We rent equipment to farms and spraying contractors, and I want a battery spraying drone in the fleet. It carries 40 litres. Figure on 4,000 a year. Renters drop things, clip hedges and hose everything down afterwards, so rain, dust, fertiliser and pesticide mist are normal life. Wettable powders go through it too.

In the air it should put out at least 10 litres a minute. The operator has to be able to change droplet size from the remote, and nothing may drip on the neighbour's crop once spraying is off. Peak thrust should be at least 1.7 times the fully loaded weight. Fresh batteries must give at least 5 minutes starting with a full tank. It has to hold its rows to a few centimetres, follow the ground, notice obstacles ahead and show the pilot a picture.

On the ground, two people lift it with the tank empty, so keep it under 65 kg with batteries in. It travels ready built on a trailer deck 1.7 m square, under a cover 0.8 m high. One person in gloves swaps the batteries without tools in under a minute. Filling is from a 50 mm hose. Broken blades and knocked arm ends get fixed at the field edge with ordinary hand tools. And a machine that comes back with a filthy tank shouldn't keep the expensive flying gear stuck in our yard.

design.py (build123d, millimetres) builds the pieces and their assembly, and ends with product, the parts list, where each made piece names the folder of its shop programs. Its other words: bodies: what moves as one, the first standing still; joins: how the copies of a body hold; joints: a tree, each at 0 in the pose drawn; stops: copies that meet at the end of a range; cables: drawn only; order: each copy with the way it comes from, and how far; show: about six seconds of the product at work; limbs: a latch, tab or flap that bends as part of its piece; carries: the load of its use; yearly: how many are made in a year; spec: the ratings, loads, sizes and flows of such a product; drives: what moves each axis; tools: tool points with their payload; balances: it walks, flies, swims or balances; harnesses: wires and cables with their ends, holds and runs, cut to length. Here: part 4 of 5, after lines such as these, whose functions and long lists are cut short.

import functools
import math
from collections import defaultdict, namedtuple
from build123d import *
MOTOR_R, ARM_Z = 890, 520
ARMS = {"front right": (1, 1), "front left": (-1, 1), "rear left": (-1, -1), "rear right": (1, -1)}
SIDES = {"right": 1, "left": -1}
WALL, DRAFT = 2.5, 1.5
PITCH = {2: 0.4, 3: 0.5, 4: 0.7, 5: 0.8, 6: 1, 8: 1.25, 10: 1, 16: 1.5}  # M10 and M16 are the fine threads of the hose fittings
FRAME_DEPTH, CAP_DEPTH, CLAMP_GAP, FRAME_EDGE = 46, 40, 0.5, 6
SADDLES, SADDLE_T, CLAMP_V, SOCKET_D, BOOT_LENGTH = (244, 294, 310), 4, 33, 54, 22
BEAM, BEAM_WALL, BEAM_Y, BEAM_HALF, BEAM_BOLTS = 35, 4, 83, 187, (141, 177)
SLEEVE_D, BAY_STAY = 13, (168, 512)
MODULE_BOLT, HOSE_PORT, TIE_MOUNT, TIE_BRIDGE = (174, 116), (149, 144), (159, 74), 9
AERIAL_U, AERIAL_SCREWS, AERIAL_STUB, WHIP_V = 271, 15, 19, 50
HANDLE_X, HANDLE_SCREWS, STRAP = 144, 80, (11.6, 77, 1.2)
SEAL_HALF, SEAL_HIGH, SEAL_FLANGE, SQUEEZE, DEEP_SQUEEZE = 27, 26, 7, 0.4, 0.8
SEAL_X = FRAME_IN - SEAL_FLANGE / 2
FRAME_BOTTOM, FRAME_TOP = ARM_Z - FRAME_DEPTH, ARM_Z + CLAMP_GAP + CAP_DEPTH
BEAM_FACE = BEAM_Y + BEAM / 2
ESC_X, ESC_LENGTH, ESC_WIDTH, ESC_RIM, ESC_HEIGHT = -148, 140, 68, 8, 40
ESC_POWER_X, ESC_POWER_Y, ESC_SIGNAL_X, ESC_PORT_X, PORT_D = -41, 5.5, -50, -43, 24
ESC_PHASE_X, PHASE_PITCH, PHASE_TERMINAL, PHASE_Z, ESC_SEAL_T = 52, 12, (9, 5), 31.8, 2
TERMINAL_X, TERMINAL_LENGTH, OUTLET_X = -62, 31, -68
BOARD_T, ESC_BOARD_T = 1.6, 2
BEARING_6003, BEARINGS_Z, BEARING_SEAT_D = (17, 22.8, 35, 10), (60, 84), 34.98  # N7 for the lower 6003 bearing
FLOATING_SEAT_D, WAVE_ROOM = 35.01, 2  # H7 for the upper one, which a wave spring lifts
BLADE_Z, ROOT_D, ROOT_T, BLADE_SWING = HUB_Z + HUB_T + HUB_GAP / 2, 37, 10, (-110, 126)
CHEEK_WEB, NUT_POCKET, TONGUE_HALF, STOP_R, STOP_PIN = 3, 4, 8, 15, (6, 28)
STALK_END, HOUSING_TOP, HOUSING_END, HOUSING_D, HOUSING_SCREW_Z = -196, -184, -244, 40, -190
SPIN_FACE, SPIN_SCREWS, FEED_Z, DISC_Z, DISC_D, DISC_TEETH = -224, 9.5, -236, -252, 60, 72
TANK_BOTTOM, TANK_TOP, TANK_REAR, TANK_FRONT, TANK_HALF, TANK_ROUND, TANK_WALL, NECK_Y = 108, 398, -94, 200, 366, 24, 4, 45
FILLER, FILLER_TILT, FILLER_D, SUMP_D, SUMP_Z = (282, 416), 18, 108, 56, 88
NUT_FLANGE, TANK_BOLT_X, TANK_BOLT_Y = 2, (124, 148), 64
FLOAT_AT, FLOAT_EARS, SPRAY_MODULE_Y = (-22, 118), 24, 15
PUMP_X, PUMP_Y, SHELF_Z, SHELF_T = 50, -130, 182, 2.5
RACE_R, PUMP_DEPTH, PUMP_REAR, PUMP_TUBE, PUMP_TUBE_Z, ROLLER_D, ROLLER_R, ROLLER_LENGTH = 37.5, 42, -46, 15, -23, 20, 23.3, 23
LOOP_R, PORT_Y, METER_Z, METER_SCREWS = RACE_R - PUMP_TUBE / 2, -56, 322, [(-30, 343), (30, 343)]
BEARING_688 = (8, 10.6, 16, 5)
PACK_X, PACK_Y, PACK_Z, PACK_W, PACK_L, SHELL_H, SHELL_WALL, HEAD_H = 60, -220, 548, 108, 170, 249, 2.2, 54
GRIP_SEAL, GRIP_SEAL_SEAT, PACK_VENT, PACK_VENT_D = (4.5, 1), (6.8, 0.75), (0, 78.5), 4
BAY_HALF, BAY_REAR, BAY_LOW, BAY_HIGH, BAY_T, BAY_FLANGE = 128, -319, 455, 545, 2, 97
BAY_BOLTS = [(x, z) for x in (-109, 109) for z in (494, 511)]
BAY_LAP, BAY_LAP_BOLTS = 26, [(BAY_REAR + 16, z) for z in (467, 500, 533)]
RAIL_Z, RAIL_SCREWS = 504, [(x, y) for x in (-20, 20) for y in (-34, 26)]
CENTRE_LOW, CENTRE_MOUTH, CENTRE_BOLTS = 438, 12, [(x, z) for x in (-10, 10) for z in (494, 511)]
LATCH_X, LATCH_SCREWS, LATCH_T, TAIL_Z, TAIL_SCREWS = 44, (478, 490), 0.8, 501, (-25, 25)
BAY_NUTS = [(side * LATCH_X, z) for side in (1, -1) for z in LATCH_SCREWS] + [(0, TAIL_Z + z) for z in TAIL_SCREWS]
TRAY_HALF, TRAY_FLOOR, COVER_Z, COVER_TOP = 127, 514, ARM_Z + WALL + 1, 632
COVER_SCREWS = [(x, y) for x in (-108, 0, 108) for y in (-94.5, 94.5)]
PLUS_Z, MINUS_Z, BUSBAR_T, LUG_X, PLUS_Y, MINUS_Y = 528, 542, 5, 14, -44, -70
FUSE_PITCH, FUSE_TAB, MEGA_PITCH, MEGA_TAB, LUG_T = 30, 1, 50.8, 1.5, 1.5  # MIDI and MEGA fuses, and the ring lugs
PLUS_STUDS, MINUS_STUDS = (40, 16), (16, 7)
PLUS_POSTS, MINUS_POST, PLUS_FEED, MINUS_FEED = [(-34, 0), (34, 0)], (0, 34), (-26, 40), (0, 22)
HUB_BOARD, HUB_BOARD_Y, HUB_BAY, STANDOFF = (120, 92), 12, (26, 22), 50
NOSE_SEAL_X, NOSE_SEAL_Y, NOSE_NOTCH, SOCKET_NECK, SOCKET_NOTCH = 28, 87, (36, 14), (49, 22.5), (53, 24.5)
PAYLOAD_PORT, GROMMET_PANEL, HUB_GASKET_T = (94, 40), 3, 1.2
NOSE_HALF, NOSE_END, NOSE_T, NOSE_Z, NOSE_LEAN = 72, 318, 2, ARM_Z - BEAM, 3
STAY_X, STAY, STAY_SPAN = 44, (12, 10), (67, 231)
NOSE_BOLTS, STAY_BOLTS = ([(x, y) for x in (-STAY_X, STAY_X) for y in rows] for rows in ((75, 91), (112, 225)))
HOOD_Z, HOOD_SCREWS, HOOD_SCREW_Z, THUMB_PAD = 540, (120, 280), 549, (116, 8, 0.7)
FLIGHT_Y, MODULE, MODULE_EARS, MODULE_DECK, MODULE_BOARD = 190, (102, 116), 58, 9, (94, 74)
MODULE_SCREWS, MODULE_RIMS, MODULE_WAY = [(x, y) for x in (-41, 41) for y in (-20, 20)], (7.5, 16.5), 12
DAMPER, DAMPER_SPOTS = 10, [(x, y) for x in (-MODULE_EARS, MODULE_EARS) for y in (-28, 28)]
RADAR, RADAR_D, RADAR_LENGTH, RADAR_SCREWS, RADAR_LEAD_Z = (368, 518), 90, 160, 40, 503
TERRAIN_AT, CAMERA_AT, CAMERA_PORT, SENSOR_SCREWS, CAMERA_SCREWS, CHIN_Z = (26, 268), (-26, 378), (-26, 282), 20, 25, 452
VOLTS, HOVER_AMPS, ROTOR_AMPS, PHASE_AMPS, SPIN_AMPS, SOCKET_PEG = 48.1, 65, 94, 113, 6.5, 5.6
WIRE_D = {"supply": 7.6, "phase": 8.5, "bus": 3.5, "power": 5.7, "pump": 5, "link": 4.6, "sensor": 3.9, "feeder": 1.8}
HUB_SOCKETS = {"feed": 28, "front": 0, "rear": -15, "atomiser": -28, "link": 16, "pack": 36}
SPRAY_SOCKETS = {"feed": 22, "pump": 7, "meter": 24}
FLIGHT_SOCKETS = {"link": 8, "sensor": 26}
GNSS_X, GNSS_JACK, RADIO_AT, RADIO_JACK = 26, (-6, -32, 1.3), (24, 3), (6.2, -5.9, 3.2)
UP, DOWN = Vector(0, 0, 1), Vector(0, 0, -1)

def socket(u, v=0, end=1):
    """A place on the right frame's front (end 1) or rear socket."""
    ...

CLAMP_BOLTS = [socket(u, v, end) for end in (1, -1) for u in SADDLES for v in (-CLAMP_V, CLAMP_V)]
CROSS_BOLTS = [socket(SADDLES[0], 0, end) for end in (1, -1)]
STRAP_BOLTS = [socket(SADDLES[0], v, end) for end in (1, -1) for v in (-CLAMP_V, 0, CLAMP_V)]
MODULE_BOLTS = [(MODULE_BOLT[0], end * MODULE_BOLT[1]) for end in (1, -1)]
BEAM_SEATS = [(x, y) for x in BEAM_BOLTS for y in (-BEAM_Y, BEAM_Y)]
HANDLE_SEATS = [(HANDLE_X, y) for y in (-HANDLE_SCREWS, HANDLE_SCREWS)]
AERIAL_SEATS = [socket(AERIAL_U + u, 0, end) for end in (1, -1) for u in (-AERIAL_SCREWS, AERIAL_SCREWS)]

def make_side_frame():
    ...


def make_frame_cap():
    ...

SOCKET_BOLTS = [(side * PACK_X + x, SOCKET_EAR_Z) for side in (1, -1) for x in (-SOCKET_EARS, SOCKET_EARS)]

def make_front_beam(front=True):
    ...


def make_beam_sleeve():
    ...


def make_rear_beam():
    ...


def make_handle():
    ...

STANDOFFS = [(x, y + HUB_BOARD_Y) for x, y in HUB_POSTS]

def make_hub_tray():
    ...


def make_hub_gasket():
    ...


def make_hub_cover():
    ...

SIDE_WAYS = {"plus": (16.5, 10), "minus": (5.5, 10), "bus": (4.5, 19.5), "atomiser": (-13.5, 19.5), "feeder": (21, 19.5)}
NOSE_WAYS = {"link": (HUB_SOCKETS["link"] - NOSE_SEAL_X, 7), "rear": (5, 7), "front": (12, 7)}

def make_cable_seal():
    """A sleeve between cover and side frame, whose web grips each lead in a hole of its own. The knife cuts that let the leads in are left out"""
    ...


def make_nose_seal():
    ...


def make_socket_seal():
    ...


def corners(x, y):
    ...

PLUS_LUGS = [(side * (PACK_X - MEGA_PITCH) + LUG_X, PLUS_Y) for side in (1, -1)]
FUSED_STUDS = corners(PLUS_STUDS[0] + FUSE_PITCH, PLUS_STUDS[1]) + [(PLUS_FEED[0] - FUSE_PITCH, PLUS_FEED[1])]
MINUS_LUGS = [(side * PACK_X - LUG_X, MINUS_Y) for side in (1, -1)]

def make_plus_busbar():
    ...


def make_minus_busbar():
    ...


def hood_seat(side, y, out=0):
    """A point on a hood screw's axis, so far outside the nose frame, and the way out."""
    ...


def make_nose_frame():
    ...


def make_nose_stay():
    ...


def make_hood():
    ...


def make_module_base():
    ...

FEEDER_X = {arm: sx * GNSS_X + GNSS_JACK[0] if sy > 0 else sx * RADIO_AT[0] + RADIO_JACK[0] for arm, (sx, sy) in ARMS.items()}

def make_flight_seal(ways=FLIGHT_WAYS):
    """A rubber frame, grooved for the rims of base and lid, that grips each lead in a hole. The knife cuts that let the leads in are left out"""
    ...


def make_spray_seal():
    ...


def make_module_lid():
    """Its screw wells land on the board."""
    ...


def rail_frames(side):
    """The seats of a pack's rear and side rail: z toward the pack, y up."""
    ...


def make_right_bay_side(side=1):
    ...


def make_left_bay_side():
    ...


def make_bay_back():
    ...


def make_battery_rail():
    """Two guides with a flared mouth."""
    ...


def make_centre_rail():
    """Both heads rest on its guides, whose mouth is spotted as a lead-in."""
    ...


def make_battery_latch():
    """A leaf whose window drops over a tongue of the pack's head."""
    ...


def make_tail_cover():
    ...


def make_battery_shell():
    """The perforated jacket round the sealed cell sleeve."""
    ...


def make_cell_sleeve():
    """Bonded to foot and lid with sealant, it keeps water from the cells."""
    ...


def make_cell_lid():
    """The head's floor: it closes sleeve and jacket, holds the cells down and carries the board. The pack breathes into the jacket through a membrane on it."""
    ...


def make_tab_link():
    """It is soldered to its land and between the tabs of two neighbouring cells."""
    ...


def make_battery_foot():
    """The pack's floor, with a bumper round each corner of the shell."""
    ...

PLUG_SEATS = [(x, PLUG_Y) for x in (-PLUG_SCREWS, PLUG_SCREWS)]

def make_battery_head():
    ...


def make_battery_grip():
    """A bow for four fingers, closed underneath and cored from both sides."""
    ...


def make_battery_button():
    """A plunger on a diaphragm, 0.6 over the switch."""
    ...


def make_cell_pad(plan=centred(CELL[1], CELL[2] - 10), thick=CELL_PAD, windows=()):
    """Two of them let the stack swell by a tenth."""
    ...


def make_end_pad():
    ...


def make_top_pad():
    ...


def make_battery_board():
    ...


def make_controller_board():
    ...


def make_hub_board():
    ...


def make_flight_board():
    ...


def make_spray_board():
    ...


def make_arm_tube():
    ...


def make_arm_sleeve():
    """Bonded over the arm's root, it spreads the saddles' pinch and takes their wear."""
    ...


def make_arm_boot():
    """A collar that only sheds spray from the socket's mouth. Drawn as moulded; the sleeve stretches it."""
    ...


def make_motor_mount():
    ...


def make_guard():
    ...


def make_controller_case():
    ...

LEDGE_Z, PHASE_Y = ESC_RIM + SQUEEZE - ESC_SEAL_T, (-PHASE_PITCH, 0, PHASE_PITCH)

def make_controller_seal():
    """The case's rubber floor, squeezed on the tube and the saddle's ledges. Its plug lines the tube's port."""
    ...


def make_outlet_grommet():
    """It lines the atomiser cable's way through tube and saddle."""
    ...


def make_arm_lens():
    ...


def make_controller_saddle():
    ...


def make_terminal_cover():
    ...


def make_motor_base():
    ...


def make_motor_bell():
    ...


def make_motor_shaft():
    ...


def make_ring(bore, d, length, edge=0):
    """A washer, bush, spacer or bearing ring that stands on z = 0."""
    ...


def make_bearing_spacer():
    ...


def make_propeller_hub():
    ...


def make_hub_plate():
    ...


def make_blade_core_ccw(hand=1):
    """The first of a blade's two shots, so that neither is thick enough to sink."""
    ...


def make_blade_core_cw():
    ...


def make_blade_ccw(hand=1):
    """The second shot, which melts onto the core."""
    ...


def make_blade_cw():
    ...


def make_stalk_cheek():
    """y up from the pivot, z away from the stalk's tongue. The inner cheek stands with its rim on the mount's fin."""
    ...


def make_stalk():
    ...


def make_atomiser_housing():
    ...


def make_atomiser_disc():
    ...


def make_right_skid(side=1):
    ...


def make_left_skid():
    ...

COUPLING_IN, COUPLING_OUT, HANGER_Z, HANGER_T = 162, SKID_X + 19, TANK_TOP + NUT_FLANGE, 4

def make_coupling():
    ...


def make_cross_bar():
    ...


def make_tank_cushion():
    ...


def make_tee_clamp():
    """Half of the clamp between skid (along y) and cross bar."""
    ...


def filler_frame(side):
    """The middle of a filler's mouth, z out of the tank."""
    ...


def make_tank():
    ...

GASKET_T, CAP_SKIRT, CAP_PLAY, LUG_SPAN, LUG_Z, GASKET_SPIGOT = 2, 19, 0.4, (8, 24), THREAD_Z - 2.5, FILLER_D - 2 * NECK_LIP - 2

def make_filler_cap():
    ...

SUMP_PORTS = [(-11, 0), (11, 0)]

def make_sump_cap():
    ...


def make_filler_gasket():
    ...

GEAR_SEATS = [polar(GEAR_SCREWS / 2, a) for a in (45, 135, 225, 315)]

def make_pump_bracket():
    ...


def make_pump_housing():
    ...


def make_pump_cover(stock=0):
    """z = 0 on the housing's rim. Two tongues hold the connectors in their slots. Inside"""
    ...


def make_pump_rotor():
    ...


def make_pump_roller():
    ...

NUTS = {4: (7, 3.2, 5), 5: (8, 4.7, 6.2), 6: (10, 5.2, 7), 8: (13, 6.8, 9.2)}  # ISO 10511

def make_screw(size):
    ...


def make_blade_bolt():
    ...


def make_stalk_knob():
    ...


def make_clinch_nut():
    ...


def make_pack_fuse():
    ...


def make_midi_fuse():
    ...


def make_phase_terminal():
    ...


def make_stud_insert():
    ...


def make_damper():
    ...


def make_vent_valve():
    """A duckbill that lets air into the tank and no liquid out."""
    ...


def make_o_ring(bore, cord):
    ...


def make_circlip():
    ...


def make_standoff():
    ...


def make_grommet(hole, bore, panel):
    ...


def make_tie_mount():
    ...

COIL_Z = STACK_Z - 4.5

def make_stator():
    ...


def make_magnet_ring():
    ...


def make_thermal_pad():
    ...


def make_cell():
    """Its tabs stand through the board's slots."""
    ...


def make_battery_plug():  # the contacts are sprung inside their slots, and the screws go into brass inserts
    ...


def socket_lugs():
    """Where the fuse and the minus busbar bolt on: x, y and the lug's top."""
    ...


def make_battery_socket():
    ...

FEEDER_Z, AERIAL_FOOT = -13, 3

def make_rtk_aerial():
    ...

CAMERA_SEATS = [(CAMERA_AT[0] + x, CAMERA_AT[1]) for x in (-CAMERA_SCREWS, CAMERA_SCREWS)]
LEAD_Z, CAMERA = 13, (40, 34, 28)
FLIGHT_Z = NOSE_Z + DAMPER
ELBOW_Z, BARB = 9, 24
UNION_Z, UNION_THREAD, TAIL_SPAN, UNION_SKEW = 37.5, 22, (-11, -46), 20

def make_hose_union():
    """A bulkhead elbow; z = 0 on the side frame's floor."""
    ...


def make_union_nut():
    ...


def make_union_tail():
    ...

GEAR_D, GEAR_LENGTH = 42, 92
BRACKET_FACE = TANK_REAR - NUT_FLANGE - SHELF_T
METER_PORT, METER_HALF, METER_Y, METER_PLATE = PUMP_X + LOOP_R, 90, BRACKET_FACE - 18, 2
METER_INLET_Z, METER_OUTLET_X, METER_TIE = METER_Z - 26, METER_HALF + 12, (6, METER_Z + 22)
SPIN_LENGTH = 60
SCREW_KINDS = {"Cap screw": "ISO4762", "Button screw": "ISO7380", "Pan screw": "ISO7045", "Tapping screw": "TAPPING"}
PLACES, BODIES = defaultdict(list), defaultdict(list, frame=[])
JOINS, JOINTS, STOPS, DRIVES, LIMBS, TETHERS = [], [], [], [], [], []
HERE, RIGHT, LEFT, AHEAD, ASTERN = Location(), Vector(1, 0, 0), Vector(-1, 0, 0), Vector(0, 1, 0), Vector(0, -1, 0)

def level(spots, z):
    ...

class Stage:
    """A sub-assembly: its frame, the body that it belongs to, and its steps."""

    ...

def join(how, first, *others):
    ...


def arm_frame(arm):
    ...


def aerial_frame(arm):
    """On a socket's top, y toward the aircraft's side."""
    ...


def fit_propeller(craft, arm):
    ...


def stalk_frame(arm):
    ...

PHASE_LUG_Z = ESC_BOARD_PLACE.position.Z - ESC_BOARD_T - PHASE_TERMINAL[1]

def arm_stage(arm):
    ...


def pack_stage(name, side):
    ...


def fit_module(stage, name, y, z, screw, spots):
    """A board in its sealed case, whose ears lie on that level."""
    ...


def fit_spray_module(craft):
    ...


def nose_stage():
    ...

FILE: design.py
def bay_stage():
    bay = Stage("bay")
    join("press", bay.fit("Bay back"), *bay.fasten("Clinch nut", [(x, BAY_REAR + BAY_T, z) for x, z in BAY_NUTS], AHEAD))
    for name, side in SIDES.items():
        bay.fit(f"{name.title()} bay side")
        for piece, way in (("Button screw M4x10", side), ("Lock nut M4", -side)):
            bay.fasten(piece, [(side * BAY_HALF + way * BAY_T, *p) for p in BAY_LAP_BOLTS], RIGHT * way)
        for place in rail_frames(side):
            bay.fit("Battery rail", place)
            bay.fasten("Tapping screw 2.9x9.5", [(place * Pos(*p, -BAY_T)).position for p in RAIL_SCREWS], -Plane(place).z_dir)
        bay.fit("Battery latch", Pos(side * LATCH_X, 0, 0))
        bay.fasten("Button screw M3x5", [(side * LATCH_X, BAY_REAR - LATCH_T, z) for z in LATCH_SCREWS], ASTERN)
    bay.fit("Centre rail", way=AHEAD)
    bay.fasten("Button screw M4x8", [(x, BAY_REAR, z) for x, z in CENTRE_BOLTS], ASTERN)
    bay.fit("Tail cover", Plane((0, BAY_REAR, TAIL_Z), RIGHT, ASTERN).location, way=ASTERN)
    bay.fasten("Button screw M3x6", [(0, BAY_REAR - 2, TAIL_Z + z) for z in TAIL_SCREWS], ASTERN)
    return bay


def both_sides(spots, z):
    return [(side * x, y, z) for side in SIDES.values() for x, y in spots]


def union_frame(side):
    """A hose union in the frame's floor; its barb aims past the arm's cross bolt."""
    return Pos(side * HOSE_PORT[0], -HOSE_PORT[1], FRAME_BOTTOM + WALL) * Rot(0, 0, side * (45 - UNION_SKEW) - 90)


def platform_stage():
    deck, turns = Stage("platform"), (HERE, Rot(0, 0, 180))
    deck.fit("Side frame", *(turn * Pos(0, 0, ARM_Z) * Rot(180, 0, 0) for turn in turns))
    deck.put([deck.copy("Front beam"), deck.copy("Rear beam", turns[1])])
    deck.fit("Beam sleeve", *(Pos(*p) for p in both_sides(BEAM_SEATS, NOSE_Z + BEAM_WALL)))
    deck.fasten("Washer M8", both_sides(BEAM_SEATS, ARM_Z))
    deck.fasten("Button screw M8x45", both_sides(BEAM_SEATS, ARM_Z + 1.6))
    deck.fit("Tie mount", *(Pos(x, y, ARM_Z) * Rot(0, 0, 180 * (y < 0)) for x, y in corners(*TIE_MOUNT)))
    deck.fasten("Button screw M3x6", level(corners(*TIE_MOUNT), ARM_Z + 2))
    unions = [union_frame(side) for side in SIDES.values()]
    deck.fit("Hose union", *unions)
    deck.fit("Union nut", *(union * Pos(0, 0, -WALL - 5) for union in unions), way=DOWN)
    join("press", deck.fit("Hub tray"), *deck.fit("Stud insert", *(Pos(*p, PLUS_Z + BUSBAR_T) for p in FUSED_STUDS)))
    deck.fit("Grommet", Pos(*PAYLOAD_PORT, TRAY_FLOOR - WALL + GROMMET_PANEL))
    deck.fit("Standoff", *(Pos(*p, TRAY_FLOOR) for p in STANDOFFS))
    deck.fasten("Button screw M3x8", level(STANDOFFS, TRAY_FLOOR - WALL), DOWN)
    gasket = deck.fit("Hub gasket", Pos(0, 0, ARM_Z + WALL))
    join("glue", gasket, *deck.fit("Nose seal", *(Plane((side * NOSE_SEAL_X, NOSE_SEAL_Y, COVER_Z), RIGHT * side, ASTERN * side).location for side in SIDES.values())))
    for side in SIDES.values():
        join("glue", deck.fit("Battery socket", Pos(side * PACK_X, 0, 0)), deck.fit("Socket seal", Plane((side * PACK_X, -NOSE_SEAL_Y, COVER_Z), RIGHT, ASTERN).location))
    deck.fasten("Button screw M4x8", [(x, -BEAM_FACE - 4, z) for x, z in SOCKET_BOLTS], ASTERN)
    deck.fit("Plus busbar", Pos(0, 0, PLUS_Z))
    deck.fasten("Tapping screw 3.5x13", level(PLUS_POSTS, PLUS_Z + BUSBAR_T))
    fuses = [Pos(*p, PLUS_Z + BUSBAR_T) * turn for p, turn in zip(PLUS_LUGS, turns)]
    deck.fit("Pack fuse", *fuses)
    deck.fasten("Button screw M6x8", [(fuse * Pos(x, 0, MEGA_TAB)).position for fuse in fuses for x in (0, MEGA_PITCH)])
    for piece, spots in (("Arm fuse", corners(*PLUS_STUDS)), ("Feed fuse", [PLUS_FEED])):
        deck.fit(piece, *(Pos(x, y, PLUS_Z + BUSBAR_T) * turns[x < 0] for x, y in spots))
        deck.fasten("Button screw M5x6", level(spots, PLUS_Z + BUSBAR_T + FUSE_TAB))
    deck.fit("Minus busbar", Pos(0, 0, MINUS_Z))
    deck.fasten("Button screw M6x10", level(MINUS_LUGS, MINUS_Z + BUSBAR_T))
    deck.fasten("Tapping screw 3.5x13", level([MINUS_POST], MINUS_Z + BUSBAR_T))
    deck.take(nose_stage(), AHEAD)
    deck.fasten("Button screw M4x16", level(NOSE_BOLTS, NOSE_Z - NOSE_T - STAY[1]), DOWN)
    deck.take(bay_stage(), ASTERN, 200)
    deck.fasten("Button screw M4x8", [(x, -BEAM_FACE - BAY_T, z) for x, z in BAY_BOLTS] + [(x, -BEAM_FACE - WALL, z) for x, z in CENTRE_BOLTS], ASTERN)
    for side in SIDES.values():
        deck.fasten("Button screw M5x8", [(side * (BAY_HALF - BAY_T), -BAY_STAY[0], BAY_STAY[1])], LEFT * side)
    for arm in ARMS:
        deck.take(arm_stage(arm), travel=150)
    deck.fit("Cable seal", *(Plane((side * SEAL_X, 0, COVER_Z), AHEAD, RIGHT).location for side in SIDES.values()))
    # These screws bear on the leads' ring lugs
    deck.fasten("Button screw M5x10", level(FUSED_STUDS, PLUS_Z + BUSBAR_T + FUSE_TAB + LUG_T))
    deck.fasten("Button screw M5x6", level(corners(*MINUS_STUDS), MINUS_Z + BUSBAR_T + LUG_T))
    deck.fasten("Button screw M4x6", level([MINUS_FEED], MINUS_Z + BUSBAR_T + LUG_T))
    for (name, side), turn in zip(SIDES.items(), turns):
        lid = Stage(f"frame cap {name}")
        lid.fit("Frame cap", turn * Pos(0, 0, ARM_Z + CLAMP_GAP))
        for arm in ARMS:
            if name in arm:
                lid.fit("RTK aerial" if "front" in arm else "Radio aerial", aerial_frame(arm))
        lid.fasten("Button screw M3x8", [(side * x, y, FRAME_TOP + AERIAL_FOOT) for x, y in AERIAL_SEATS])
        lid.fit("Handle", Pos(side * HANDLE_X, 0, FRAME_TOP))
        lid.fasten("Cap screw M5x10", [(side * x, y, FRAME_TOP + WALL) for x, y in HANDLE_SEATS])
        deck.take(lid, travel=150)
    # Six bolts draw each socket shut on its arm's sleeve, and a seventh passes through the arm
    deck.fasten("Cap screw M5x100", both_sides([p for p in CLAMP_BOLTS if p not in STRAP_BOLTS], FRAME_TOP) + both_sides(STRAP_BOLTS, FRAME_TOP + STRAP[2]))
    deck.fasten("Lock nut M5", both_sides(CLAMP_BOLTS + CROSS_BOLTS, FRAME_BOTTOM), DOWN)
    deck.fit("Hub board", Pos(0, HUB_BOARD_Y, TRAY_FLOOR + STANDOFF))
    deck.fasten("Button screw M3x6", level(STANDOFFS, TRAY_FLOOR + STANDOFF + BOARD_T))
    fit_module(deck, "Flight", FLIGHT_Y, FLIGHT_Z, "Button screw M3x5", DAMPER_SPOTS)
    return deck


def aircraft():
    craft = Stage("aircraft")
    fit_spray_module(craft)
    craft.take(platform_stage(), travel=320)
    craft.fasten("Cap screw M8x100", both_sides(MODULE_BOLTS, FRAME_TOP))
    craft.fit("Union tail", *map(union_frame, SIDES.values()), way=DOWN, travel=15)
    craft.fit("Hub cover", travel=150)
    craft.fasten("Button screw M3x10", level(COVER_SCREWS, COVER_Z + WALL))
    craft.fit("Hood", travel=150)
    for side in SIDES.values():
        craft.fasten("Button screw M3x6", [hood_seat(side, y, WALL)[0] for y in HOOD_SCREWS], hood_seat(side, 0)[1])
    for arm in ARMS:
        fit_propeller(craft, arm)
    for name, side in SIDES.items():
        craft.take(pack_stage(name, side), travel=380)
    return craft.steps


ORDER = aircraft()


# ---------------------------------------------------------------- wiring and hoses
# 48.1 V; 260 A in laden hover, 376 A rated, 760 A for seconds: two packs, each switched by its own board, from its button or the remote's stop key, through a 300 A socket and fuse each to the busbars.
#   Rotor motors, 94 A each and 190 A for seconds: a 125 A fuse, the Arm harness, the controller board, then the Phase leads at 113 A rms. Each controller limits and trips its own current.
#   Hub board, 18 A: a 30 A fuse and the Hub feed. Fused from there: spray board 6.3 A (Payload), each atomiser 8 A (Atomiser), converters 1.5 A.
#   Pump motors, 2.1 A each: switched by the spray board (Pump).
# 12 V, 0.3 A: hub board to flight board (Flight supply), which carries the RTK receivers and the radios (Feeder).
# 12 V, 0.7 A: the same way to the Nose radar. 12 V, 0.6 A: to Terrain radar and Camera, which sends its video by a transmitter of its own.
# 12 V and 3.3 V of the spray board: Flow meter and Level sensor.
# Two CAN buses (Flight link): one for the four rotor controllers alone; AUX for the radars, atomisers, spray board and the packs' isolated ports (Pack data).

HARNESSES = []
# Free lengths from end to hold to end
FREE = {"Arm": [515, 47, 85, 104, 101, 75, 100, 61, 16, 61, 16, 52, 10], "Phase lead": [43], "Feeder front": [195, 150, 60, 24], "Feeder rear": [195, 170, 59, 55],
        "Atomiser": [68, 1070], "Spray hose left": [880, 106], "Spray hose right": [845, 106], "Riser hose": [147], "Suction hose": [250], "Delivery hose": [141],
        "Pump right": [24, 120, 44, 66], "Pump left": [24, 120, 53, 60], "Pack data": [80], "Hub feed": [22, 85, 74], "Flight": [68, 56, 17], "Payload": [75, 200, 12],
        "Level sensor": [17, 39], "Flow meter": [17, 130], "Nose radar": [17, 66], "Terrain radar": [17, 15], "Camera": [17, 145]}
HUB, FLIGHT, SPRAY = "Hub board-1", "Flight board-1", "Spray board-1"
BUS, AUX = ([(bus + "_H", high, 0.05), (bus + "_L", low, 0.05)] for bus, high, low in (("CAN", "yellow", "green"), ("AUX", "white", "blue")))
HUB_PLUG_Z, SEAL_Z = TRAY_FLOOR + STANDOFF + 4, COVER_Z + SEAL_HIGH / 2
SPRAY_PLUG_Z, FLIGHT_PLUG_Z = HANGER_Z + MODULE_WAY, FLIGHT_Z + MODULE_WAY


def plug(on, number, **more):
    return {"board": on, "ref": f"J{number}", **({"after": HUB, "keyed": "numbered sleeve and length"} if on == HUB else {}), **more}


def fixed(on, by, at, out, **more):
    return {"on": on, "by": by, "at": list(at), "out": list(out), **more}


def lug(on, d, spot, out):
    """A ring lug on the minus busbar or on a fuse's outer tab."""
    return fixed(on, f"ring M{d}", (*spot, BUSBAR_T + (PLUS_Z + FUSE_TAB if "fuse" in on else MINUS_Z)), out, row=list(UP))


def hold(at, along, **more):
    return {"at": list(at), "along": list(along), **more}


def side_seal(sx, way, sy=1):
    y, z = SIDE_WAYS[way]
    return hold((sx * SEAL_X, sy * y, COVER_Z + z), RIGHT * sx, by=f"Cable seal-{1 + (sx < 0)}")


def nose_seal(sx, way):
    x, z = NOSE_WAYS[way]
    return hold((sx * (NOSE_SEAL_X + x), NOSE_SEAL_Y, COVER_Z + z), AHEAD, by=f"Nose seal-{1 + (sx < 0)}")


def module_seal(name, x, end):
    y, z = {"Flight": (FLIGHT_Y, FLIGHT_PLUG_Z), "Spray": (SPRAY_MODULE_Y, SPRAY_PLUG_Z)}[name]
    return hold((x, y + end * (MODULE[1] / 2 - 1), z), AHEAD * end, by=f"{name} seal-1")


def harness(name, after, ends, runs, covers=(), **more):
    """Each run lists its ends, holds and points; the free lengths go in behind the names. covers: those of the first runs."""
    lengths = iter(next(FREE[kind] for kind in FREE if name.startswith(kind)))
    laid = [[word for stop in run[:-1] for word in ([stop, next(lengths)] if isinstance(stop, str) else [list(stop)])] + [run[-1]] for run in runs]
    HARNESSES.append({"name": name, "after": after, "ends": ends, "runs": [{"via": run, "cover": cover} for run, cover in zip(laid, covers)] + laid[len(covers):], **more})


def cable(kind, d, cores=(), first="a", last="b"):
    pins = [[net, str(pin), str(pin), colour, amps] for pin, (net, colour, amps) in enumerate(cores, 1)]
    return [{"kind": kind, "d": d, "from": first, "to": last, **({"cores": pins} if cores else {})}]


def line(name, after, cables, first, way, last, **more):
    harness(name, after, {"a": first, "b": last}, [["a", *way, "b"]], cables=cables, **more)


def powered_bus(rail, amps):
    return cable("4x0.25 twisted flex cable", WIRE_D["power"], [(rail, "red 0.75 mm2", amps), AUX[0], ("GND", "black 0.75 mm2", amps), AUX[1]])


HOSE = cable("white PVC hose, bore 8", 12)  # the ear clamps on all hose ends are left out


def wire_arm(number, arm):
    """All of these but the phase leads and the riser hoses are laid while the side frames are open."""
    (sx, sy), limb, esc = ARMS[arm], Stage(arm, arm_frame(arm)), f"Controller board-{number}"
    flank, out, hub_ref, laid = -sx * sy, RIGHT * sx, 6 - 2 * sx, "Cable seal-2"
    gripped = lambda x, y, z, way: hold(limb.point(ESC_X + x, y, z), limb.way(way), by=f"Controller seal-{number}")
    ends = {"plus": lug(f"Arm fuse-{number}", 5, FUSED_STUDS[number - 1], out), "minus": lug("Minus busbar-1", 5, corners(*MINUS_STUDS)[number - 1], out),
            "hub": plug(HUB, hub_ref + (sy < 0)), "supply": plug(esc, 1, after=esc), "return": plug(esc, 2, after=esc), "bus": plug(esc, 3, after=esc)}
    holds = {f"{way} seal": side_seal(sx, way, sy) for way in ("plus", "minus", "bus")}
    holds |= {"supply port": gripped(ESC_POWER_X, -ESC_POWER_Y, 23, UP), "return port": gripped(ESC_POWER_X, ESC_POWER_Y, 23, UP), "bus port": gripped(ESC_SIGNAL_X, 0, 23, UP),
              "fork": hold(limb.point(ESC_X + ESC_POWER_X - 48, 0, 0), limb.way(RIGHT)),
              "beam": hold((sx * TIE_MOUNT[0], sy * (TIE_MOUNT[1] + TIE_BRIDGE), ARM_Z + 12.5), AHEAD * sy, tie=f"Tie mount-{number}")}
    runs = [["beam", (sx * 160, sy * 125, ARM_Z + 8), limb.point(SADDLES[0] - MOTOR_R, flank * 12, 5), limb.point(-450, flank * 4, 4), "fork"],
            ["plus", "plus seal", "beam"], ["minus", "minus seal", "beam"], ["hub", "bus seal", "beam"], *(["fork", f"{end} port", end] for end in ("supply", "return", "bus"))]
    harness(f"Arm {arm}", laid, ends, runs, ["braid"], holds=holds,
            wires=[["VBAT", "plus.1", "supply.1", "16 mm2 silicone red", ROTOR_AMPS], ["GND", "minus.1", "return.1", "16 mm2 silicone black", ROTOR_AMPS]],
            cables=cable("3x0.14 twisted cable", WIRE_D["bus"], [*BUS, ("GND", "black", 0.05)], "hub", "bus"))
    # The phase leads end in narrow-palm tube lugs, 9 wide like their terminals
    for k, (phase, y) in enumerate(zip("UVW", PHASE_Y)):
        ends = {"a": fixed(f"Phase terminal-{3 * number - 2 + k}", "ring M5", limb.point(ESC_X + ESC_PHASE_X, y, PHASE_LUG_Z), limb.way(RIGHT), row=list(DOWN), mm2=25),
                "b": fixed(f"Stator-{number}", "lead", limb.point(-59.5, y, COIL_Z), DOWN)}
        harness(f"Phase lead {phase} {arm}", f"@motor {arm}", ends, [["a", limb.point(ESC_X + ESC_LENGTH / 2 - 1.5, y, PHASE_Z), "b"]], wires=[[phase, "a.1", "b.1", "AWG4 silicone black", PHASE_AMPS]])

    on_frame = lambda u, v, z: (sx * socket(u, v, sy)[0], socket(u, v, sy)[1], z)
    end, top, x = arm.split()[0], SEAL_Z + 9, FEEDER_X[arm]
    jack = plug(FLIGHT, 5 + (sx < 0)) if sy > 0 else fixed(FLIGHT, "U.FL", (x, FLIGHT_Y + RADIO_AT[1] + RADIO_JACK[1], FLIGHT_Z + MODULE_DECK + RADIO_JACK[2]), UP, row=list(RIGHT))
    way = [on_frame(SADDLES[0] - 14, AERIAL_STUB, FRAME_TOP + FEEDER_Z), (sx * 161, sy * 120, top), (sx * 156, sy * 55, top), "side", (sx * 88, 14 + 12 * sy, top + 10), (sx * 41, 42, top + 8), "nose", "module"]
    aerial = fixed(f"{'RTK' if sy > 0 else 'Radio'} aerial-{1 + (sx < 0)}", "lead", on_frame(AERIAL_U - 4, AERIAL_STUB, FRAME_TOP + FEEDER_Z), limb.way(LEFT))
    line(f"Feeder {arm}", laid, cable("RG178 coax", WIRE_D["feeder"]), aerial, way, jack | {"exit": list(ASTERN), "keyed": "length", "after": FLIGHT},
         holds={"side": side_seal(sx, "feeder", sy), "nose": nose_seal(sx, end), "module": module_seal("Flight", x, -1) | {"after": FLIGHT}})
    if sy > 0:
        return

    leg, copy, name = Stage(arm, stalk_frame(arm)), number - 2, arm.split()[1]
    way = ["seal", (sx * 146, -50, SEAL_Z + 5), (sx * 143, -125, SEAL_Z), limb.point(SADDLES[0] - MOTOR_R, -flank * 9, 13), limb.point(-450, -flank * 15, 8),
           limb.point(-130, -flank * 14, 6), limb.point(OUTLET_X - 20, -flank * 9, -4), limb.point(OUTLET_X, -flank * 19, -19), limb.point(-56, -flank * 27, -44), limb.point(-46, -flank * 12, -82),
           leg.point(-16, -flank * 30, -28), leg.point(0, -flank * 12, -53), leg.point(0, -flank * 2, -84)]
    line(f"Atomiser {name}", laid, powered_bus(f"ATOMISER_{name.upper()}", SPIN_AMPS), plug(HUB, hub_ref + 2, amps=8.5), way,
         fixed(f"Atomiser motor-{copy}", "lead", leg.point(0, 0, SPIN_FACE + SPIN_LENGTH), leg.way(UP)), holds={"seal": side_seal(sx, "atomiser")})
    union, hose = Stage(arm, union_frame(sx)), cable("black PVC hose, bore 8", 12)
    way = [limb.point(SADDLES[0] - MOTOR_R + 4, -flank * 11.5, -6), limb.point(-600, -flank * 10, -9),
           limb.point(-560, -flank * 6, -12), limb.point(-240, 0, -15), limb.point(OUTLET_X - 36, 0, -7), limb.point(OUTLET_X, flank * 17, -17), limb.point(-57, flank * 42, -38),
           limb.point(-40, flank * 63, -68), limb.point(-14, flank * 63, -112), "tie"]
    line(f"Spray hose {name}", laid, hose, fixed(f"Hose union-{1 + (sx < 0)}", "fitting", union.point(BARB, 0, UNION_Z), union.way(RIGHT), after="Union nut-2"), way,
         fixed(f"Drip valve-{copy}", "fitting", leg.point(0, flank * (HOUSING_D / 2 + ELBOW_Z), FEED_Z + BARB), leg.way(UP)),
         holds={"tie": hold(leg.point(0, flank * 22, -110), leg.way(DOWN), tie=f"Stalk-{copy}")})
    line(f"Riser hose {name}", "Union tail-2", hose, fixed("Flow meter-1", "fitting", (sx * METER_OUTLET_X, METER_Y, METER_Z), out), [],
         fixed(f"Union tail-{1 + (sx < 0)}", "fitting", union.point(0, 0, TAIL_SPAN[1]), DOWN))


def wire_side(number, name, side):
    port_y, port_z = PUMP_Y + PORT_Y, SHELF_Z + PUMP_TUBE_Z
    sump = fixed(f"Hose elbow-{3 - number}", "fitting", (side * SUMP_PORTS[1][0], NECK_Y - BARB, SUMP_Z - GASKET_T - 8 - ELBOW_Z), ASTERN)
    line(f"Suction hose {name}", "Flow meter-1", HOSE, sump, [(side * 16, -130, 72)], fixed(f"Tube connector-{2 * number - 1}", "fitting", (side * (PUMP_X - LOOP_R), port_y, port_z - BARB), DOWN))
    line(f"Delivery hose {name}", "Flow meter-1", HOSE, fixed(f"Tube connector-{2 * number}", "fitting", (side * METER_PORT, port_y, port_z + BARB), UP), [],
         fixed("Flow meter-1", "fitting", (side * METER_PORT, METER_Y, METER_INLET_Z), DOWN))
    motor = fixed(f"Pump motor-{number}", "lead", (side * (PUMP_X - GEAR_D / 2), PUMP_Y, SHELF_Z + GEAR_LENGTH - 10), LEFT * side)
    line(f"Pump {name}", SPRAY, cable("2x0.5 cable", WIRE_D["pump"], [("PAYLOAD", "red", 2.1), (f"PUMP_{name.upper()}", "black", 2.1)]), plug(SPRAY, 3 + number, out=list(ASTERN), keyed="numbered sleeve"),
         ["seal", (side * 6, -80, SPRAY_PLUG_Z - 4), (side * 4, BRACKET_FACE - 6, 372), "top", "tie"], motor,
         holds={"seal": module_seal("Spray", side * SPRAY_SOCKETS["pump"], -1),
                "top": hold((side * METER_TIE[0], BRACKET_FACE - 8.7, METER_TIE[1]), DOWN, tie="Flow meter-1"), "tie": hold((side * 4, BRACKET_FACE - 3, 298 + 4 * side), DOWN, tie="Pump bracket-1")})
    pins = fixed(f"Battery socket-{number}", "lead", (side * PACK_X, -83, SEAL_Z - 1), AHEAD)
    harness(f"Pack data {name}", "Cable seal-2", {"a": pins, "b": plug(HUB, 9 - 2 * side)}, [["a", (side * 58, -54, SEAL_Z + 2), (side * 44, -52, HUB_PLUG_Z - 8), "b"]], ["twisted"],
            wires=[[net, f"a.{pin}", f"b.{pin}", f"AWG26 {colour}", amps] for pin, (net, colour, amps) in enumerate(AUX, 1)])


def wire_centre():
    feed_y = HUB_BOARD_Y + HUB_SOCKETS["feed"]
    ends = {"plus": lug("Feed fuse-1", 5, FUSED_STUDS[-1], LEFT), "minus": lug("Minus busbar-1", 4, MINUS_FEED, LEFT), "hub": plug(HUB, 1)}
    harness("Hub feed", "Cable seal-2", ends, [["plus", "fork"], ["minus", "fork"], ["fork", (-108, feed_y, 555), "hub"]], holds={"fork": hold((-88, feed_y, SEAL_Z + 1), LEFT)},
            wires=[["VBAT", "plus.1", "hub.2", "AWG12 silicone red", 18], ["GND", "minus.1", "hub.1", "AWG12 silicone black", 18]])
    supply = [("+12V", "red", 0.3), ("+12V_RADAR", "orange", 0.7), ("+12V_SENSORS", "violet", 0.6), *3 * [("GND", "black", 0.55)]]
    for name, side, hub_ref, ref, cores in (("Flight supply", 1, 3, 1, supply), ("Flight link", -1, 12, 7, BUS + AUX)):
        line(name, FLIGHT, cable(f"{len(cores)}x0.14 twisted cable", WIRE_D["link"], cores), plug(HUB, hub_ref, after=FLIGHT), ["nose", "module"], plug(FLIGHT, ref, keyed="length"),
             holds={"nose": nose_seal(side, "link"), "module": module_seal("Flight", side * FLIGHT_SOCKETS["link"], -1)})
    line("Payload", "@platform", powered_bus("PAYLOAD", 4.4), plug(HUB, 2, after="@platform"), ["tray", (86, 72, 440), (52, 110, 420), "seal"], plug(SPRAY, 1, after=SPRAY),
         holds={"tray": hold((*PAYLOAD_PORT, TRAY_FLOOR - 1), DOWN, by="Grommet-1"), "seal": module_seal("Spray", SPRAY_SOCKETS["feed"], 1)})
    line("Level sensor", SPRAY, cable("3x0.14 cable", WIRE_D["bus"], [("+3V3", "red", 0.01), ("LEVEL", "white", 0.01), ("GND", "black", 0.01)]), plug(SPRAY, 2), ["seal"],
         fixed("Level sensor-1", "lead", (FLOAT_AT[0], FLOAT_AT[1] - 8, TANK_TOP + LEAD_Z), ASTERN), holds={"seal": module_seal("Spray", FLOAT_AT[0], 1)})
    meter = [("+12V", "red", 0.1), ("FLOW_RIGHT", "white", 0.01), ("FLOW_LEFT", "blue", 0.01), ("GND", "black", 0.1)]
    line("Flow meter", SPRAY, cable("4x0.14 cable", WIRE_D["sensor"], meter), plug(SPRAY, 3), ["seal", (SPRAY_SOCKETS["meter"], -90, SPRAY_PLUG_Z - 8)],
         fixed("Flow meter-1", "lead", (SPRAY_SOCKETS["meter"], METER_Y, METER_Z + 14), UP), holds={"seal": module_seal("Spray", SPRAY_SOCKETS["meter"], -1)})
    control = [("CAMERA_TX", "white", 0.01), ("CAMERA_RX", "blue", 0.01)]
    sensors = [("Nose radar", (0, NOSE_END - 8, RADAR_LEAD_Z), [], "+12V_RADAR", AUX, 0.7), ("Terrain radar", (TERRAIN_AT[0], TERRAIN_AT[1] - 5.5, FLIGHT_PLUG_Z), [], "+12V_SENSORS", AUX, 0.2),
               ("Camera", (CAMERA_AT[0], CAMERA_AT[1] - CAMERA[1] / 2, CHIN_Z - CAMERA[2] / 2), [(*CAMERA_PORT, NOSE_Z - 1)], "+12V_SENSORS", control, 0.4)]
    for number, (piece, at, way, rail, signals, amps) in enumerate(sensors, 2):
        line(piece, FLIGHT, cable("4x0.14 twisted cable", WIRE_D["sensor"], [(rail, "red", amps), *signals, ("GND", "black", amps)]),
             plug(FLIGHT, number, keyed="length"), ["seal", *way], fixed(f"{piece}-1", "lead", at, ASTERN), holds={"seal": module_seal("Flight", at[0], 1)})


for count, arm_name in enumerate(ARMS, 1):
    wire_arm(count, arm_name)
for count, pair in enumerate(SIDES.items(), 1):
    wire_side(count, *pair)
wire_centre()

# ---------------------------------------------------------------- materials and finishes

BLACK, RED, GREY, COAT, ANODISED = "#25292e plastic", "#f2381c plastic", "#a9b0b8 plastic", "#262b33 paint", "#232a32 anodised aluminium"

MADE = {
    ("aluminium A380", COAT): ["Side frame", "Frame cap", "Controller case", "Motor base", "Motor bell"],
    ("aluminium 6061-T6", ANODISED): ["Front beam", "Rear beam", "Arm tube", "Motor mount", "Propeller hub", "Hub plate", "Coupling", "Arm sleeve", "Nose stay", "Atomiser housing", "Pump rotor", "Pump roller"],
    ("aluminium 6061-T6", COAT): ["Right skid", "Left skid"],
    ("aluminium 6061-T6", "aluminium"): ["Bearing spacer", "Beam sleeve"],
    ("aluminium 6063-T6", ANODISED): ["Controller saddle", "Centre rail"],
    ("structural steel S355", COAT): ["Cross bar"],
    ("aluminium 6063-T6", "#9aa1a9 paint"): ["Battery shell"],
    ("aluminium 5052-H32", COAT): ["Nose frame", "Bay back", "Right bay side", "Left bay side", "Pump bracket"],
    ("copper", "tin"): ["Plus busbar", "Minus busbar", "Tab link"],
    ("stainless steel 420", "steel"): ["Motor shaft"],
    ("stainless spring steel 301", "steel"): ["Battery latch"],
    ("PA6-GF30", BLACK): ["Handle", "Battery rail", "Battery grip", "Stalk", "Stalk cheek", "Tee clamp", "Pump housing", "Pump cover", "Module base", "Module lid"],
    ("PA6-GF30", "#8a8f9b plastic"): ["Blade ccw", "Blade cw", "Blade core ccw", "Blade core cw"],
    ("PA6-GF30 V0", BLACK): ["Hub tray", "Terminal cover"],
    ("PA6-GF30 V0", "#565c66 plastic"): ["Hub cover"],
    ("PC-ABS V0", GREY): ["Battery head"],
    ("PC-ABS V0", BLACK): ["Battery foot", "Cell sleeve", "Cell lid"],
    ("ASA", RED): ["Hood", "Guard"],
    ("ASA", "#3a3d47 plastic"): ["Tail cover"],
    ("PC", "white plastic"): ["Arm lens"],
    ("acetal (POM)", BLACK): ["Atomiser disc"],
    ("HDPE", "#e6e3df plastic"): ["Tank"],
    ("PP", "#77767c plastic"): ["Filler cap", "Sump cap"],
    ("rubber EPDM", "black rubber"): ["Arm boot", "Cable seal", "Socket seal", "Outlet grommet", "Tank cushion"],
    ("silicone", "black rubber"): ["Hub gasket", "Battery button", "Nose seal", "Flight seal", "Spray seal", "Controller seal"],
    ("foam", "black foam"): ["Cell pad", "End pad", "Top pad", "Filler gasket"],
    ("FR4", "green plastic"): ["Battery board", "Controller board", "Hub board", "Flight board", "Spray board"],
}


def tapped(d, spots, way, depth):
    return [{"male": False, "d": d, "pitch": PITCH[d], "from": list(at), "to": list(Vector(at) + way * depth)} for at in spots]


def unit(name, material, finish, grams, threads=(), **more):
    return {"bought": name, "material": material, "finish": finish, "grams": grams, **({"threads": threads} if threads else {}), **more}


ROTOR_KIT = "frameless outrunner motor 136 x 27, 78 KV, 48 V, 4 kW, 17 N m"
GEAR_MOTOR = "sealed planetary gear motor 42 mm, 48 V, 100 W, 14:1, 480 rpm, 1.5 N m"
SPIN_MOTOR = "sealed brushless motor 29 x 60 with CAN driver, 48 V, 270 W, 16000 rpm, 0.16 N m"
SENSOR_THREADS = tapped(3, [(-SENSOR_SCREWS, 0, 0), (SENSOR_SCREWS, 0, 0)], DOWN, 8)
BOUGHT = {
    "Stator": unit(ROTOR_KIT, "electrical steel and copper", "copper", 950),
    "Magnet ring": unit(ROTOR_KIT, "steel and NdFeB", "#1d2026 paint", 440),
    "Motor bearing outer": {"bought": "BEARING 6003"}, "Motor bearing inner": {"bought": "BEARING 6003"},
    "Pump bearing outer": {"bought": "BEARING 688"}, "Pump bearing inner": {"bought": "BEARING 688"},
    "Circlip": unit("bore circlip DIN 472 35 x 1.5, groove 37 x 1.6", "spring steel", "blackened spring steel", 3.3, flexible=True),
    "Thrust washer": unit("shaft end washer 6.4 x 22 x 3", "stainless steel 304", "steel", 8),
    "Large washer": unit("large washer ISO7093 M6, 18 x 1.6", "stainless steel 304", "steel", 2.8),
    "Blade washer": unit("nylon friction washer 10.2 x 36 x 1", "PA6", BLACK, 0.8),
    "Blade bush": unit("wrapped composite bush 10 x 12 x 10", "steel with bronze and PTFE lining", "tin-plated steel", 2.6),
    "Blade bolt": unit("shoulder screw 10 x 20, M8, ISO 7379, 12.9, zinc flake to ISO 10683", "alloy steel 12.9", "zinc flake steel", 26.6, [{"male": True, "d": 8, "pitch": 1.25, "from": [0, 0, -2.8], "to": [0, 0, -13]}]),
    "Stalk knob": unit("star knob 40, M8x40 stud, DIN 6336", "PA6 and stainless steel", BLACK, 40, [{"male": True, "d": 8, "pitch": 1.25, "from": [0, 0, 0], "to": [0, 0, -40]}]),
    "Knob washer": unit("large washer ISO7093 M8, 24 x 2", "stainless steel 304", "steel", 6.2),
    "Stop pin": {"bought": "ISO2338 6x28", "finish": "stainless steel"}, "Washer M8": {"bought": "ISO7089 M8", "finish": "stainless steel"},
    "Clinch nut": {"bought": "CLINCH M3"}, "Sensor seal": {"bought": "ORING 24x2.5"}, "Grip seal": {"bought": "ORING 4.5x1"},
    "Vent valve": unit("flanged duckbill valve for an 8 mm hole", "rubber FKM", "grey rubber", 0.7),
    "Pack fuse": unit("bolt-down fuse MEGA 300 A, 70 V, M6", "tinned copper and PA6", BLACK, 13),
    "Arm fuse": unit("bolt-down fuse MIDI 125 A, 58 V, M5", "tinned copper and PA6", BLACK, 5),
    "Feed fuse": unit("bolt-down fuse MIDI 30 A, 58 V, M5", "tinned copper and PA6", BLACK, 5),
    "Stud insert": {"bought": "INSERT M5x8"},
    "Phase terminal": unit("solder-on screw terminal M5, 9 x 9 x 5, 130 A", "copper", "tin", 2.7, tapped(5, [(0, 0, 0)], UP, PHASE_TERMINAL[1])),
    "Wave spring": unit("wave spring washer for a 6003 bearing, 28 x 34.5, free height 3.2, 100 N at 2", "spring steel", "steel", 1.2),
    "Damper": unit("silicone gel bobbin mount 10 x 10, two tapped holes M3, 0.6 N/mm", "silicone and brass", "grey rubber", 2, tapped(3, [(0, 0, 0)], UP, 3.8) + tapped(3, [(0, 0, DAMPER)], DOWN, 3.8)),
    "Breather": unit("self-adhesive vent patch 12 x 0.3, a waterproof membrane on polyester fleece", "polyester", "white plastic", 0.05),
    "Sealing washer": unit("nylon sealing washer 3 x 6 x 0.5", "PA6", "white plastic", 0.01),
    "Nose grommet": unit("rubber grommet for a 12 mm hole, 12 x 8, 2 mm panel", "rubber", "black rubber", 1, flexible=True),
    "Hose union": unit("bulkhead elbow M16x1.5 for 8 mm hose", "acetal", BLACK, 12, [{"male": True, "d": 16, "pitch": PITCH[16], "from": [0, 0, 0], "to": [0, 0, -UNION_THREAD]}]),
    "Union nut": unit("bulkhead locknut M16x1.5", "acetal", BLACK, 1.3, tapped(16, [(0, 0, 0)], UP, 5)),
    "Union tail": unit("hose tail 8 mm with knurled swivel nut M16x1.5 and captive seal", "acetal", BLACK, 6, tapped(16, [(0, 0, TAIL_SPAN[0])], DOWN, UNION_THREAD + TAIL_SPAN[0])),
    "Friction washer": unit("rubber friction washer 8.4 x 17 x 1.2", "rubber EPDM", "black rubber", 0.3),
    "Thermal pad": unit("cure-in-place thermal pad 66 x 28, dispensed 1.1 high, 6 W/mK", "silicone", "grey rubber", 6),
    "Cell": unit("lithium polymer pouch cell 3.7 V, 20 Ah, 15 C, 25 C for 10 s, 6.3 x 137 x 238", "foil laminate with nickel-plated copper tabs", "#33363b plastic", 385),
    "Battery plug": unit("blade connector plug, 60 V, 300 A, 2 + 2 pins", "PA6 and silver-plated copper", BLACK, 55, tapped(4, level(PLUG_SEATS, -WALL), DOWN, 4)),
    "Battery socket": unit("floating shrouded blade connector socket, 60 V, 300 A, 2 + 2 pins", "PA6 and silver-plated copper", BLACK, 130, tapped(6, socket_lugs(), DOWN, BUSBAR_T)),
    "Standoff": unit("hexagon standoff M3 x 50, female-female", "brass", "brass", 10.4, tapped(3, [(0, 0, 0)], UP, 8) + tapped(3, [(0, 0, STANDOFF)], DOWN, 8)),
    "Grommet": unit("slit sealing grommet for a 20 mm hole and a 5.7 mm cable, 3 mm panel", "rubber", "black rubber", 3.2, flexible=True),
    "Tie mount": unit("screw-on cable tie mount M3, for 4.8 mm ties", "PA6", BLACK, 0.5),
    "RTK aerial": unit("helical GNSS RTK aerial with RG178 feeder", "ASA", BLACK, 45),
    "Radio aerial": unit("2.4 GHz dipole aerial with RG178 feeder", "ASA", BLACK, 40),
    "Nose radar": unit("scanning obstacle radar 24 GHz, CAN, 12 V 8 W", "PC", "#33373f plastic", 480, tapped(4, [(x, NOSE_END, RADAR[1]) for x in (-RADAR_SCREWS, RADAR_SCREWS)], AHEAD, 10) + tapped(3, level(CAMERA_SEATS, CHIN_Z), UP, 8)),
    "Terrain radar": unit("terrain radar 24 GHz, CAN, 12 V 2 W", "PC", BLACK, 80, SENSOR_THREADS),
    "Camera": unit("sealed pilot-view camera with H.265 encoder, 5.8 GHz video transmitter and patch aerials, serial control, 12 V 5 W", "aluminium", BLACK, 60),
    "Tank nut": unit("sealed closed-end rivet nut M5, large flange", "stainless steel 316", "steel", 7, tapped(5, [(0, 0, NUT_FLANGE)], DOWN, 14)),
    "Level sensor": unit("float level sensor 260 mm with sealed flange, 3.3 V", "PP", "white plastic", 55),
    "Strainer": unit("suction strainer 38 x 52, stainless 50 mesh in a moulded cage with a sealing rim", "rubber EPDM", "black rubber", 18),
    "Hose elbow": unit("swivel hose elbow M10x1 with captive O-ring, hose 8 mm", "acetal", "white plastic", 4, [{"male": True, "d": 10, "pitch": 1, "from": [0, 0, 0], "to": [0, 0, -6]}]),
    "Drip valve": unit("swivel elbow drip valve M10x1 with captive O-ring, spring-closed diaphragm, opens at 0.3 bar, hose 8 mm", "acetal", BLACK, 9, [{"male": True, "d": 10, "pitch": 1, "from": [0, 0, 0], "to": [0, 0, -6]}]),
    "Tube connector": unit("barbed elbow connector, tube 10 mm to hose 8 mm", "PP", BLACK, 6),
    "Pump tube": unit("peristaltic pump tube, bore 10, wall 2.5", "silicone", "#e3d6a8 rubber", 20, tube=PUMP_TUBE),
    "Pump motor": unit(GEAR_MOTOR, "steel and zinc", "black paint", 520, tapped(4, level(GEAR_SEATS, 0), UP, 8)),
    "Pump shaft": unit(GEAR_MOTOR, "stainless steel 420", "steel", 15),
    "Roller pin": unit("hardened and ground bearing pin 6 x 32 h5, 58 to 62 HRC", "stainless steel 440C", "steel", 7), "Set screw": {"bought": "ISO4026 M4x8"},
    "Needle bearing": unit("drawn cup needle bearing HK0609, 6 x 10 x 9", "bearing steel", "steel", 2.5),
    "Flow meter": unit("two-channel electromagnetic flow meter, 0.3 to 8 l/min, 12 V 1 W", "PP", BLACK, 190),
    "Atomiser motor": unit(SPIN_MOTOR, "aluminium, steel and copper", "black paint", 190, tapped(3, [(-SPIN_SCREWS, 0, 0), (SPIN_SCREWS, 0, 0)], UP, 6)),
    "Atomiser shaft": unit(SPIN_MOTOR, "stainless steel 420", "steel", 7, tapped(2, [(0, 0, 2)], UP, 6)),
    **{f"Lock nut M{d}": {"bought": f"ISO10511 M{d}", "finish": "stainless steel"} for d in NUTS},
}
SCREWS = {piece: SCREW_KINDS[kind] + piece[len(kind):] for piece in PLACES for kind in SCREW_KINDS if piece.startswith(kind)}
PIECES = {piece: {"folder": piece.lower().replace(" ", "_"), "material": material, "finish": finish} for (material, finish), pieces in MADE.items() for piece in pieces}
PIECES |= BOUGHT | {piece: {"bought": size, "finish": "stainless steel"} for piece, size in SCREWS.items()}
PIECES["Battery latch"]["flexible"] = True

SPRAYING = {drive["joint"]: {"rotor": 2160, "pump": 720, "disc": 2880}[drive["joint"].split()[0]] for drive in DRIVES}
SPRAYING |= {f"roller {name} {k}": side * SPRAYING[f"pump {name}"] * (2 * ROLLER_R / ROLLER_D + 1) for name, side in SIDES.items() for k in (1, 2, 3)}

# The liquid's way where it doesn't run in hoses: filler to sump, and drip valve to disc
BARBS = [list((elbow * Pos(BARB - 2, 0, ELBOW_Z)).position) for elbow in PLACES["Hose elbow"] + PLACES["Drip valve"]]
FLOWS = [{"of": "water", "bar": 0.03, "in": list((filler_frame(1) * Pos(0, 0, -12)).position), "out": BARBS[0], "bore": 1}]
FLOWS += [{"of": "water", "bar": 0.4, "in": BARBS[2], "out": list((PLACES["Atomiser housing"][0] * Pos(0, 10, HOUSING_END + 2)).position), "bore": 5}]

# Peak thrust, a carrier's share of the laden aircraft, a pull on a pack, and knocks on nose and atomiser
LOADS = [{"on": copy, "newtons": newtons, "way": list(way)} for copy, newtons, way in
         (("Motor base-1", 440, UP), ("Handle-1", 430, UP), ("Battery grip-1", 200, UP), ("Nose radar-1", 100, DOWN), ("Atomiser housing-1", 100, RIGHT))]


def copies(piece, shape=None):
    shape = make_screw(SCREWS[piece]) if shape is None else shape
    return [place * shape for place in PLACES[piece]]


if __name__ == "__main__":
    assembly = Compound(children=[
        *copies("Side frame", make_side_frame()),  # Side frame
        *copies("Frame cap", make_frame_cap()),  # Frame cap
        *copies("Controller case", make_controller_case()),  # Controller case
        *copies("Motor base", make_motor_base()),  # Motor base
        *copies("Motor bell", make_motor_bell()),  # Motor bell
        *copies("Front beam", make_front_beam()),  # Front beam
        *copies("Rear beam", make_rear_beam()),  # Rear beam
        *copies("Arm tube", make_arm_tube()),  # Arm tube
        *copies("Motor mount", make_motor_mount()),  # Motor mount
        *copies("Propeller hub", make_propeller_hub()),  # Propeller hub
        *copies("Hub plate", make_hub_plate()),  # Hub plate
        *copies("Coupling", make_coupling()),  # Coupling
        *copies("Cross bar", make_cross_bar()),  # Cross bar
        *copies("Nose stay", make_nose_stay()),  # Nose stay
        *copies("Atomiser housing", make_atomiser_housing()),  # Atomiser housing
        *copies("Pump rotor", make_pump_rotor()),  # Pump rotor
        *copies("Right skid", make_right_skid()),  # Right skid
        *copies("Left skid", make_left_skid()),  # Left skid
        *copies("Bearing spacer", make_bearing_spacer()),  # Bearing spacer
        *copies("Beam sleeve", make_beam_sleeve()),  # Beam sleeve
        *copies("Controller saddle", make_controller_saddle()),  # Controller saddle
        *copies("Battery shell", make_battery_shell()),  # Battery shell
        *copies("Nose frame", make_nose_frame()),  # Nose frame
        *copies("Bay back", make_bay_back()),  # Bay back
        *copies("Right bay side", make_right_bay_side()),  # Right bay side
        *copies("Left bay side", make_left_bay_side()),  # Left bay side
        *copies("Pump bracket", make_pump_bracket()),  # Pump bracket
        *copies("Plus busbar", make_plus_busbar()),  # Plus busbar
        *copies("Minus busbar", make_minus_busbar()),  # Minus busbar
        *copies("Motor shaft", make_motor_shaft()),  # Motor shaft
        *copies("Battery latch", make_battery_latch()),  # Battery latch
        *copies("Handle", make_handle()),  # Handle
        *copies("Battery rail", make_battery_rail()),  # Battery rail
        *copies("Battery grip", make_battery_grip()),  # Battery grip
        *copies("Stalk", make_stalk()),  # Stalk
        *copies("Stalk cheek", make_stalk_cheek()),  # Stalk cheek
        *copies("Tee clamp", make_tee_clamp()),  # Tee clamp
        *copies("Pump housing", make_pump_housing()),  # Pump housing
        *copies("Pump cover", make_pump_cover()),  # Pump cover
        *copies("Module base", make_module_base()),  # Module base
        *copies("Module lid", make_module_lid()),  # Module lid
        *copies("Blade ccw", make_blade_ccw()),  # Blade ccw
        *copies("Blade cw", make_blade_cw()),  # Blade cw
        *copies("Blade core ccw", make_blade_core_ccw()),  # Blade core ccw
        *copies("Blade core cw", make_blade_core_cw()),  # Blade core cw
        *copies("Hub tray", make_hub_tray()),  # Hub tray
        *copies("Terminal cover", make_terminal_cover()),  # Terminal cover
        *copies("Hub cover", make_hub_cover()),  # Hub cover
        *copies("Battery head", make_battery_head()),  # Battery head
        *copies("Battery foot", make_battery_foot()),  # Battery foot
        *copies("Hood", make_hood()),  # Hood
        *copies("Guard", make_guard()),  # Guard
        *copies("Tail cover", make_tail_cover()),  # Tail cover
        *copies("Arm lens", make_arm_lens()),  # Arm lens
        *copies("Atomiser disc", make_atomiser_disc()),  # Atomiser disc
        *copies("Pump roller", make_pump_roller()),  # Pump roller
        *copies("Tank", make_tank()),  # Tank
        *copies("Filler cap", make_filler_cap()),  # Filler cap
        *copies("Sump cap", make_sump_cap()),  # Sump cap
        *copies("Arm boot", make_arm_boot()),  # Arm boot
        *copies("Cable seal", make_cable_seal()),  # Cable seal
        *copies("Hub gasket", make_hub_gasket()),  # Hub gasket
        *copies("Battery button", make_battery_button()),  # Battery button
        *copies("Cell pad", make_cell_pad()),  # Cell pad
        *copies("Filler gasket", make_filler_gasket()),  # Filler gasket
        *copies("Arm sleeve", make_arm_sleeve()),  # Arm sleeve
        *copies("Centre rail", make_centre_rail()),  # Centre rail
        *copies("Cell sleeve", make_cell_sleeve()),  # Cell sleeve
        *copies("Cell lid", make_cell_lid()),  # Cell lid
        *copies("Tab link", make_tab_link()),  # Tab link
        *copies("End pad", make_end_pad()),  # End pad
        *copies("Top pad", make_top_pad()),  # Top pad
        *copies("Nose seal", make_nose_seal()),  # Nose seal
        *copies("Socket seal", make_socket_seal()),  # Socket seal
        *copies("Flight seal", make_flight_seal()),  # Flight seal
        *copies("Spray seal", make_spray_seal()),  # Spray seal
        *copies("Controller seal", make_controller_seal()),  # Controller seal
        *copies("Outlet grommet", make_outlet_grommet()),  # Outlet grommet
        *copies("Tank cushion", make_tank_cushion()),  # Tank cushion
        *copies("Battery board", make_battery_board()),  # Battery board
        *copies("Controller board", make_controller_board()),  # Controller board
        *copies("Hub board", make_hub_board()),  # Hub board
        *copies("Flight board", make_flight_board()),  # Flight board
        *copies("Spray board", make_spray_board()),  # Spray board
        *copies("Stator", make_stator()),  # Stator
        *copies("Magnet ring", make_magnet_ring()),  # Magnet ring
        *copies("Motor bearing outer", make_ring(BEARING_6003[1] + 0.4, *BEARING_6003[2:], 0.3)),  # Motor bearing outer
        *copies("Motor bearing inner", make_ring(*BEARING_6003[:2], BEARING_6003[3])),  # Motor bearing inner
        *copies("Pump bearing outer", make_ring(BEARING_688[1] + 0.4, *BEARING_688[2:], 0.3)),  # Pump bearing outer
        *copies("Pump bearing inner", make_ring(*BEARING_688[:2], BEARING_688[3])),  # Pump bearing inner
        *copies("Circlip", make_circlip()),  # Circlip
        *copies("Thrust washer", make_ring(6.4, 22, 3)),  # Thrust washer
        *copies("Large washer", make_ring(6.4, 18, 1.6)),  # Large washer
        *copies("Blade washer", make_ring(10.2, 36, 1)),  # Blade washer
        *copies("Blade bush", make_ring(10.04, 12, ROOT_T, 0.3)),  # Blade bush
        *copies("Blade bolt", make_blade_bolt()),  # Blade bolt
        *copies("Stalk knob", make_stalk_knob()),  # Stalk knob
        *copies("Knob washer", make_ring(8.4, 24, 2)),  # Knob washer
        *copies("Stop pin", make_ring(0, *STOP_PIN, 0.6)),  # Stop pin
        *copies("Washer M8", make_ring(8.4, 16, 1.6)),  # Washer M8
        *copies("Clinch nut", make_clinch_nut()),  # Clinch nut
        *copies("Sensor seal", make_o_ring(24, 2.5)),  # Sensor seal
        *copies("Grip seal", make_o_ring(*GRIP_SEAL)),  # Grip seal
        *copies("Vent valve", make_vent_valve()),  # Vent valve
        *copies("Pack fuse", make_pack_fuse()),  # Pack fuse
        *copies("Arm fuse", make_midi_fuse()),  # Arm fuse
        *copies("Feed fuse", make_midi_fuse()),  # Feed fuse
        *copies("Stud insert", make_stud_insert()),  # Stud insert
        *copies("Phase terminal", make_phase_terminal()),  # Phase terminal
        *copies("Wave spring", make_ring(28, 34.5, WAVE_ROOM)),  # Wave spring
        *copies("Damper", make_damper()),  # Damper
        *copies("Breather", make_ring(0, 12, 0.3)),  # Breather
        *copies("Sealing washer", make_ring(3, 6, 0.5)),  # Sealing washer
        *copies("Nose grommet", make_grommet(12, 8, NOSE_T)),  # Nose grommet
        *copies("Hose union", make_hose_union()),  # Hose union
        *copies("Union nut", make_union_nut()),  # Union nut
        *copies("Union tail", make_union_tail()),  # Union tail
        *copies("Friction washer", make_ring(8.4, 17, 1.2)),  # Friction washer
        *copies("Thermal pad", make_thermal_pad()),  # Thermal pad
        *copies("Cell", make_cell()),  # Cell
        *copies("Battery plug", make_battery_plug()),  # Battery plug
        *copies("Battery socket", make_battery_socket()),  # Battery socket
        *copies("Standoff", make_standoff()),  # Standoff
        *copies("Grommet", make_grommet(20, WIRE_D["power"], GROMMET_PANEL)),  # Grommet
        *copies("Tie mount", make_tie_mount()),  # Tie mount
        *copies("RTK aerial", make_rtk_aerial()),  # RTK aerial
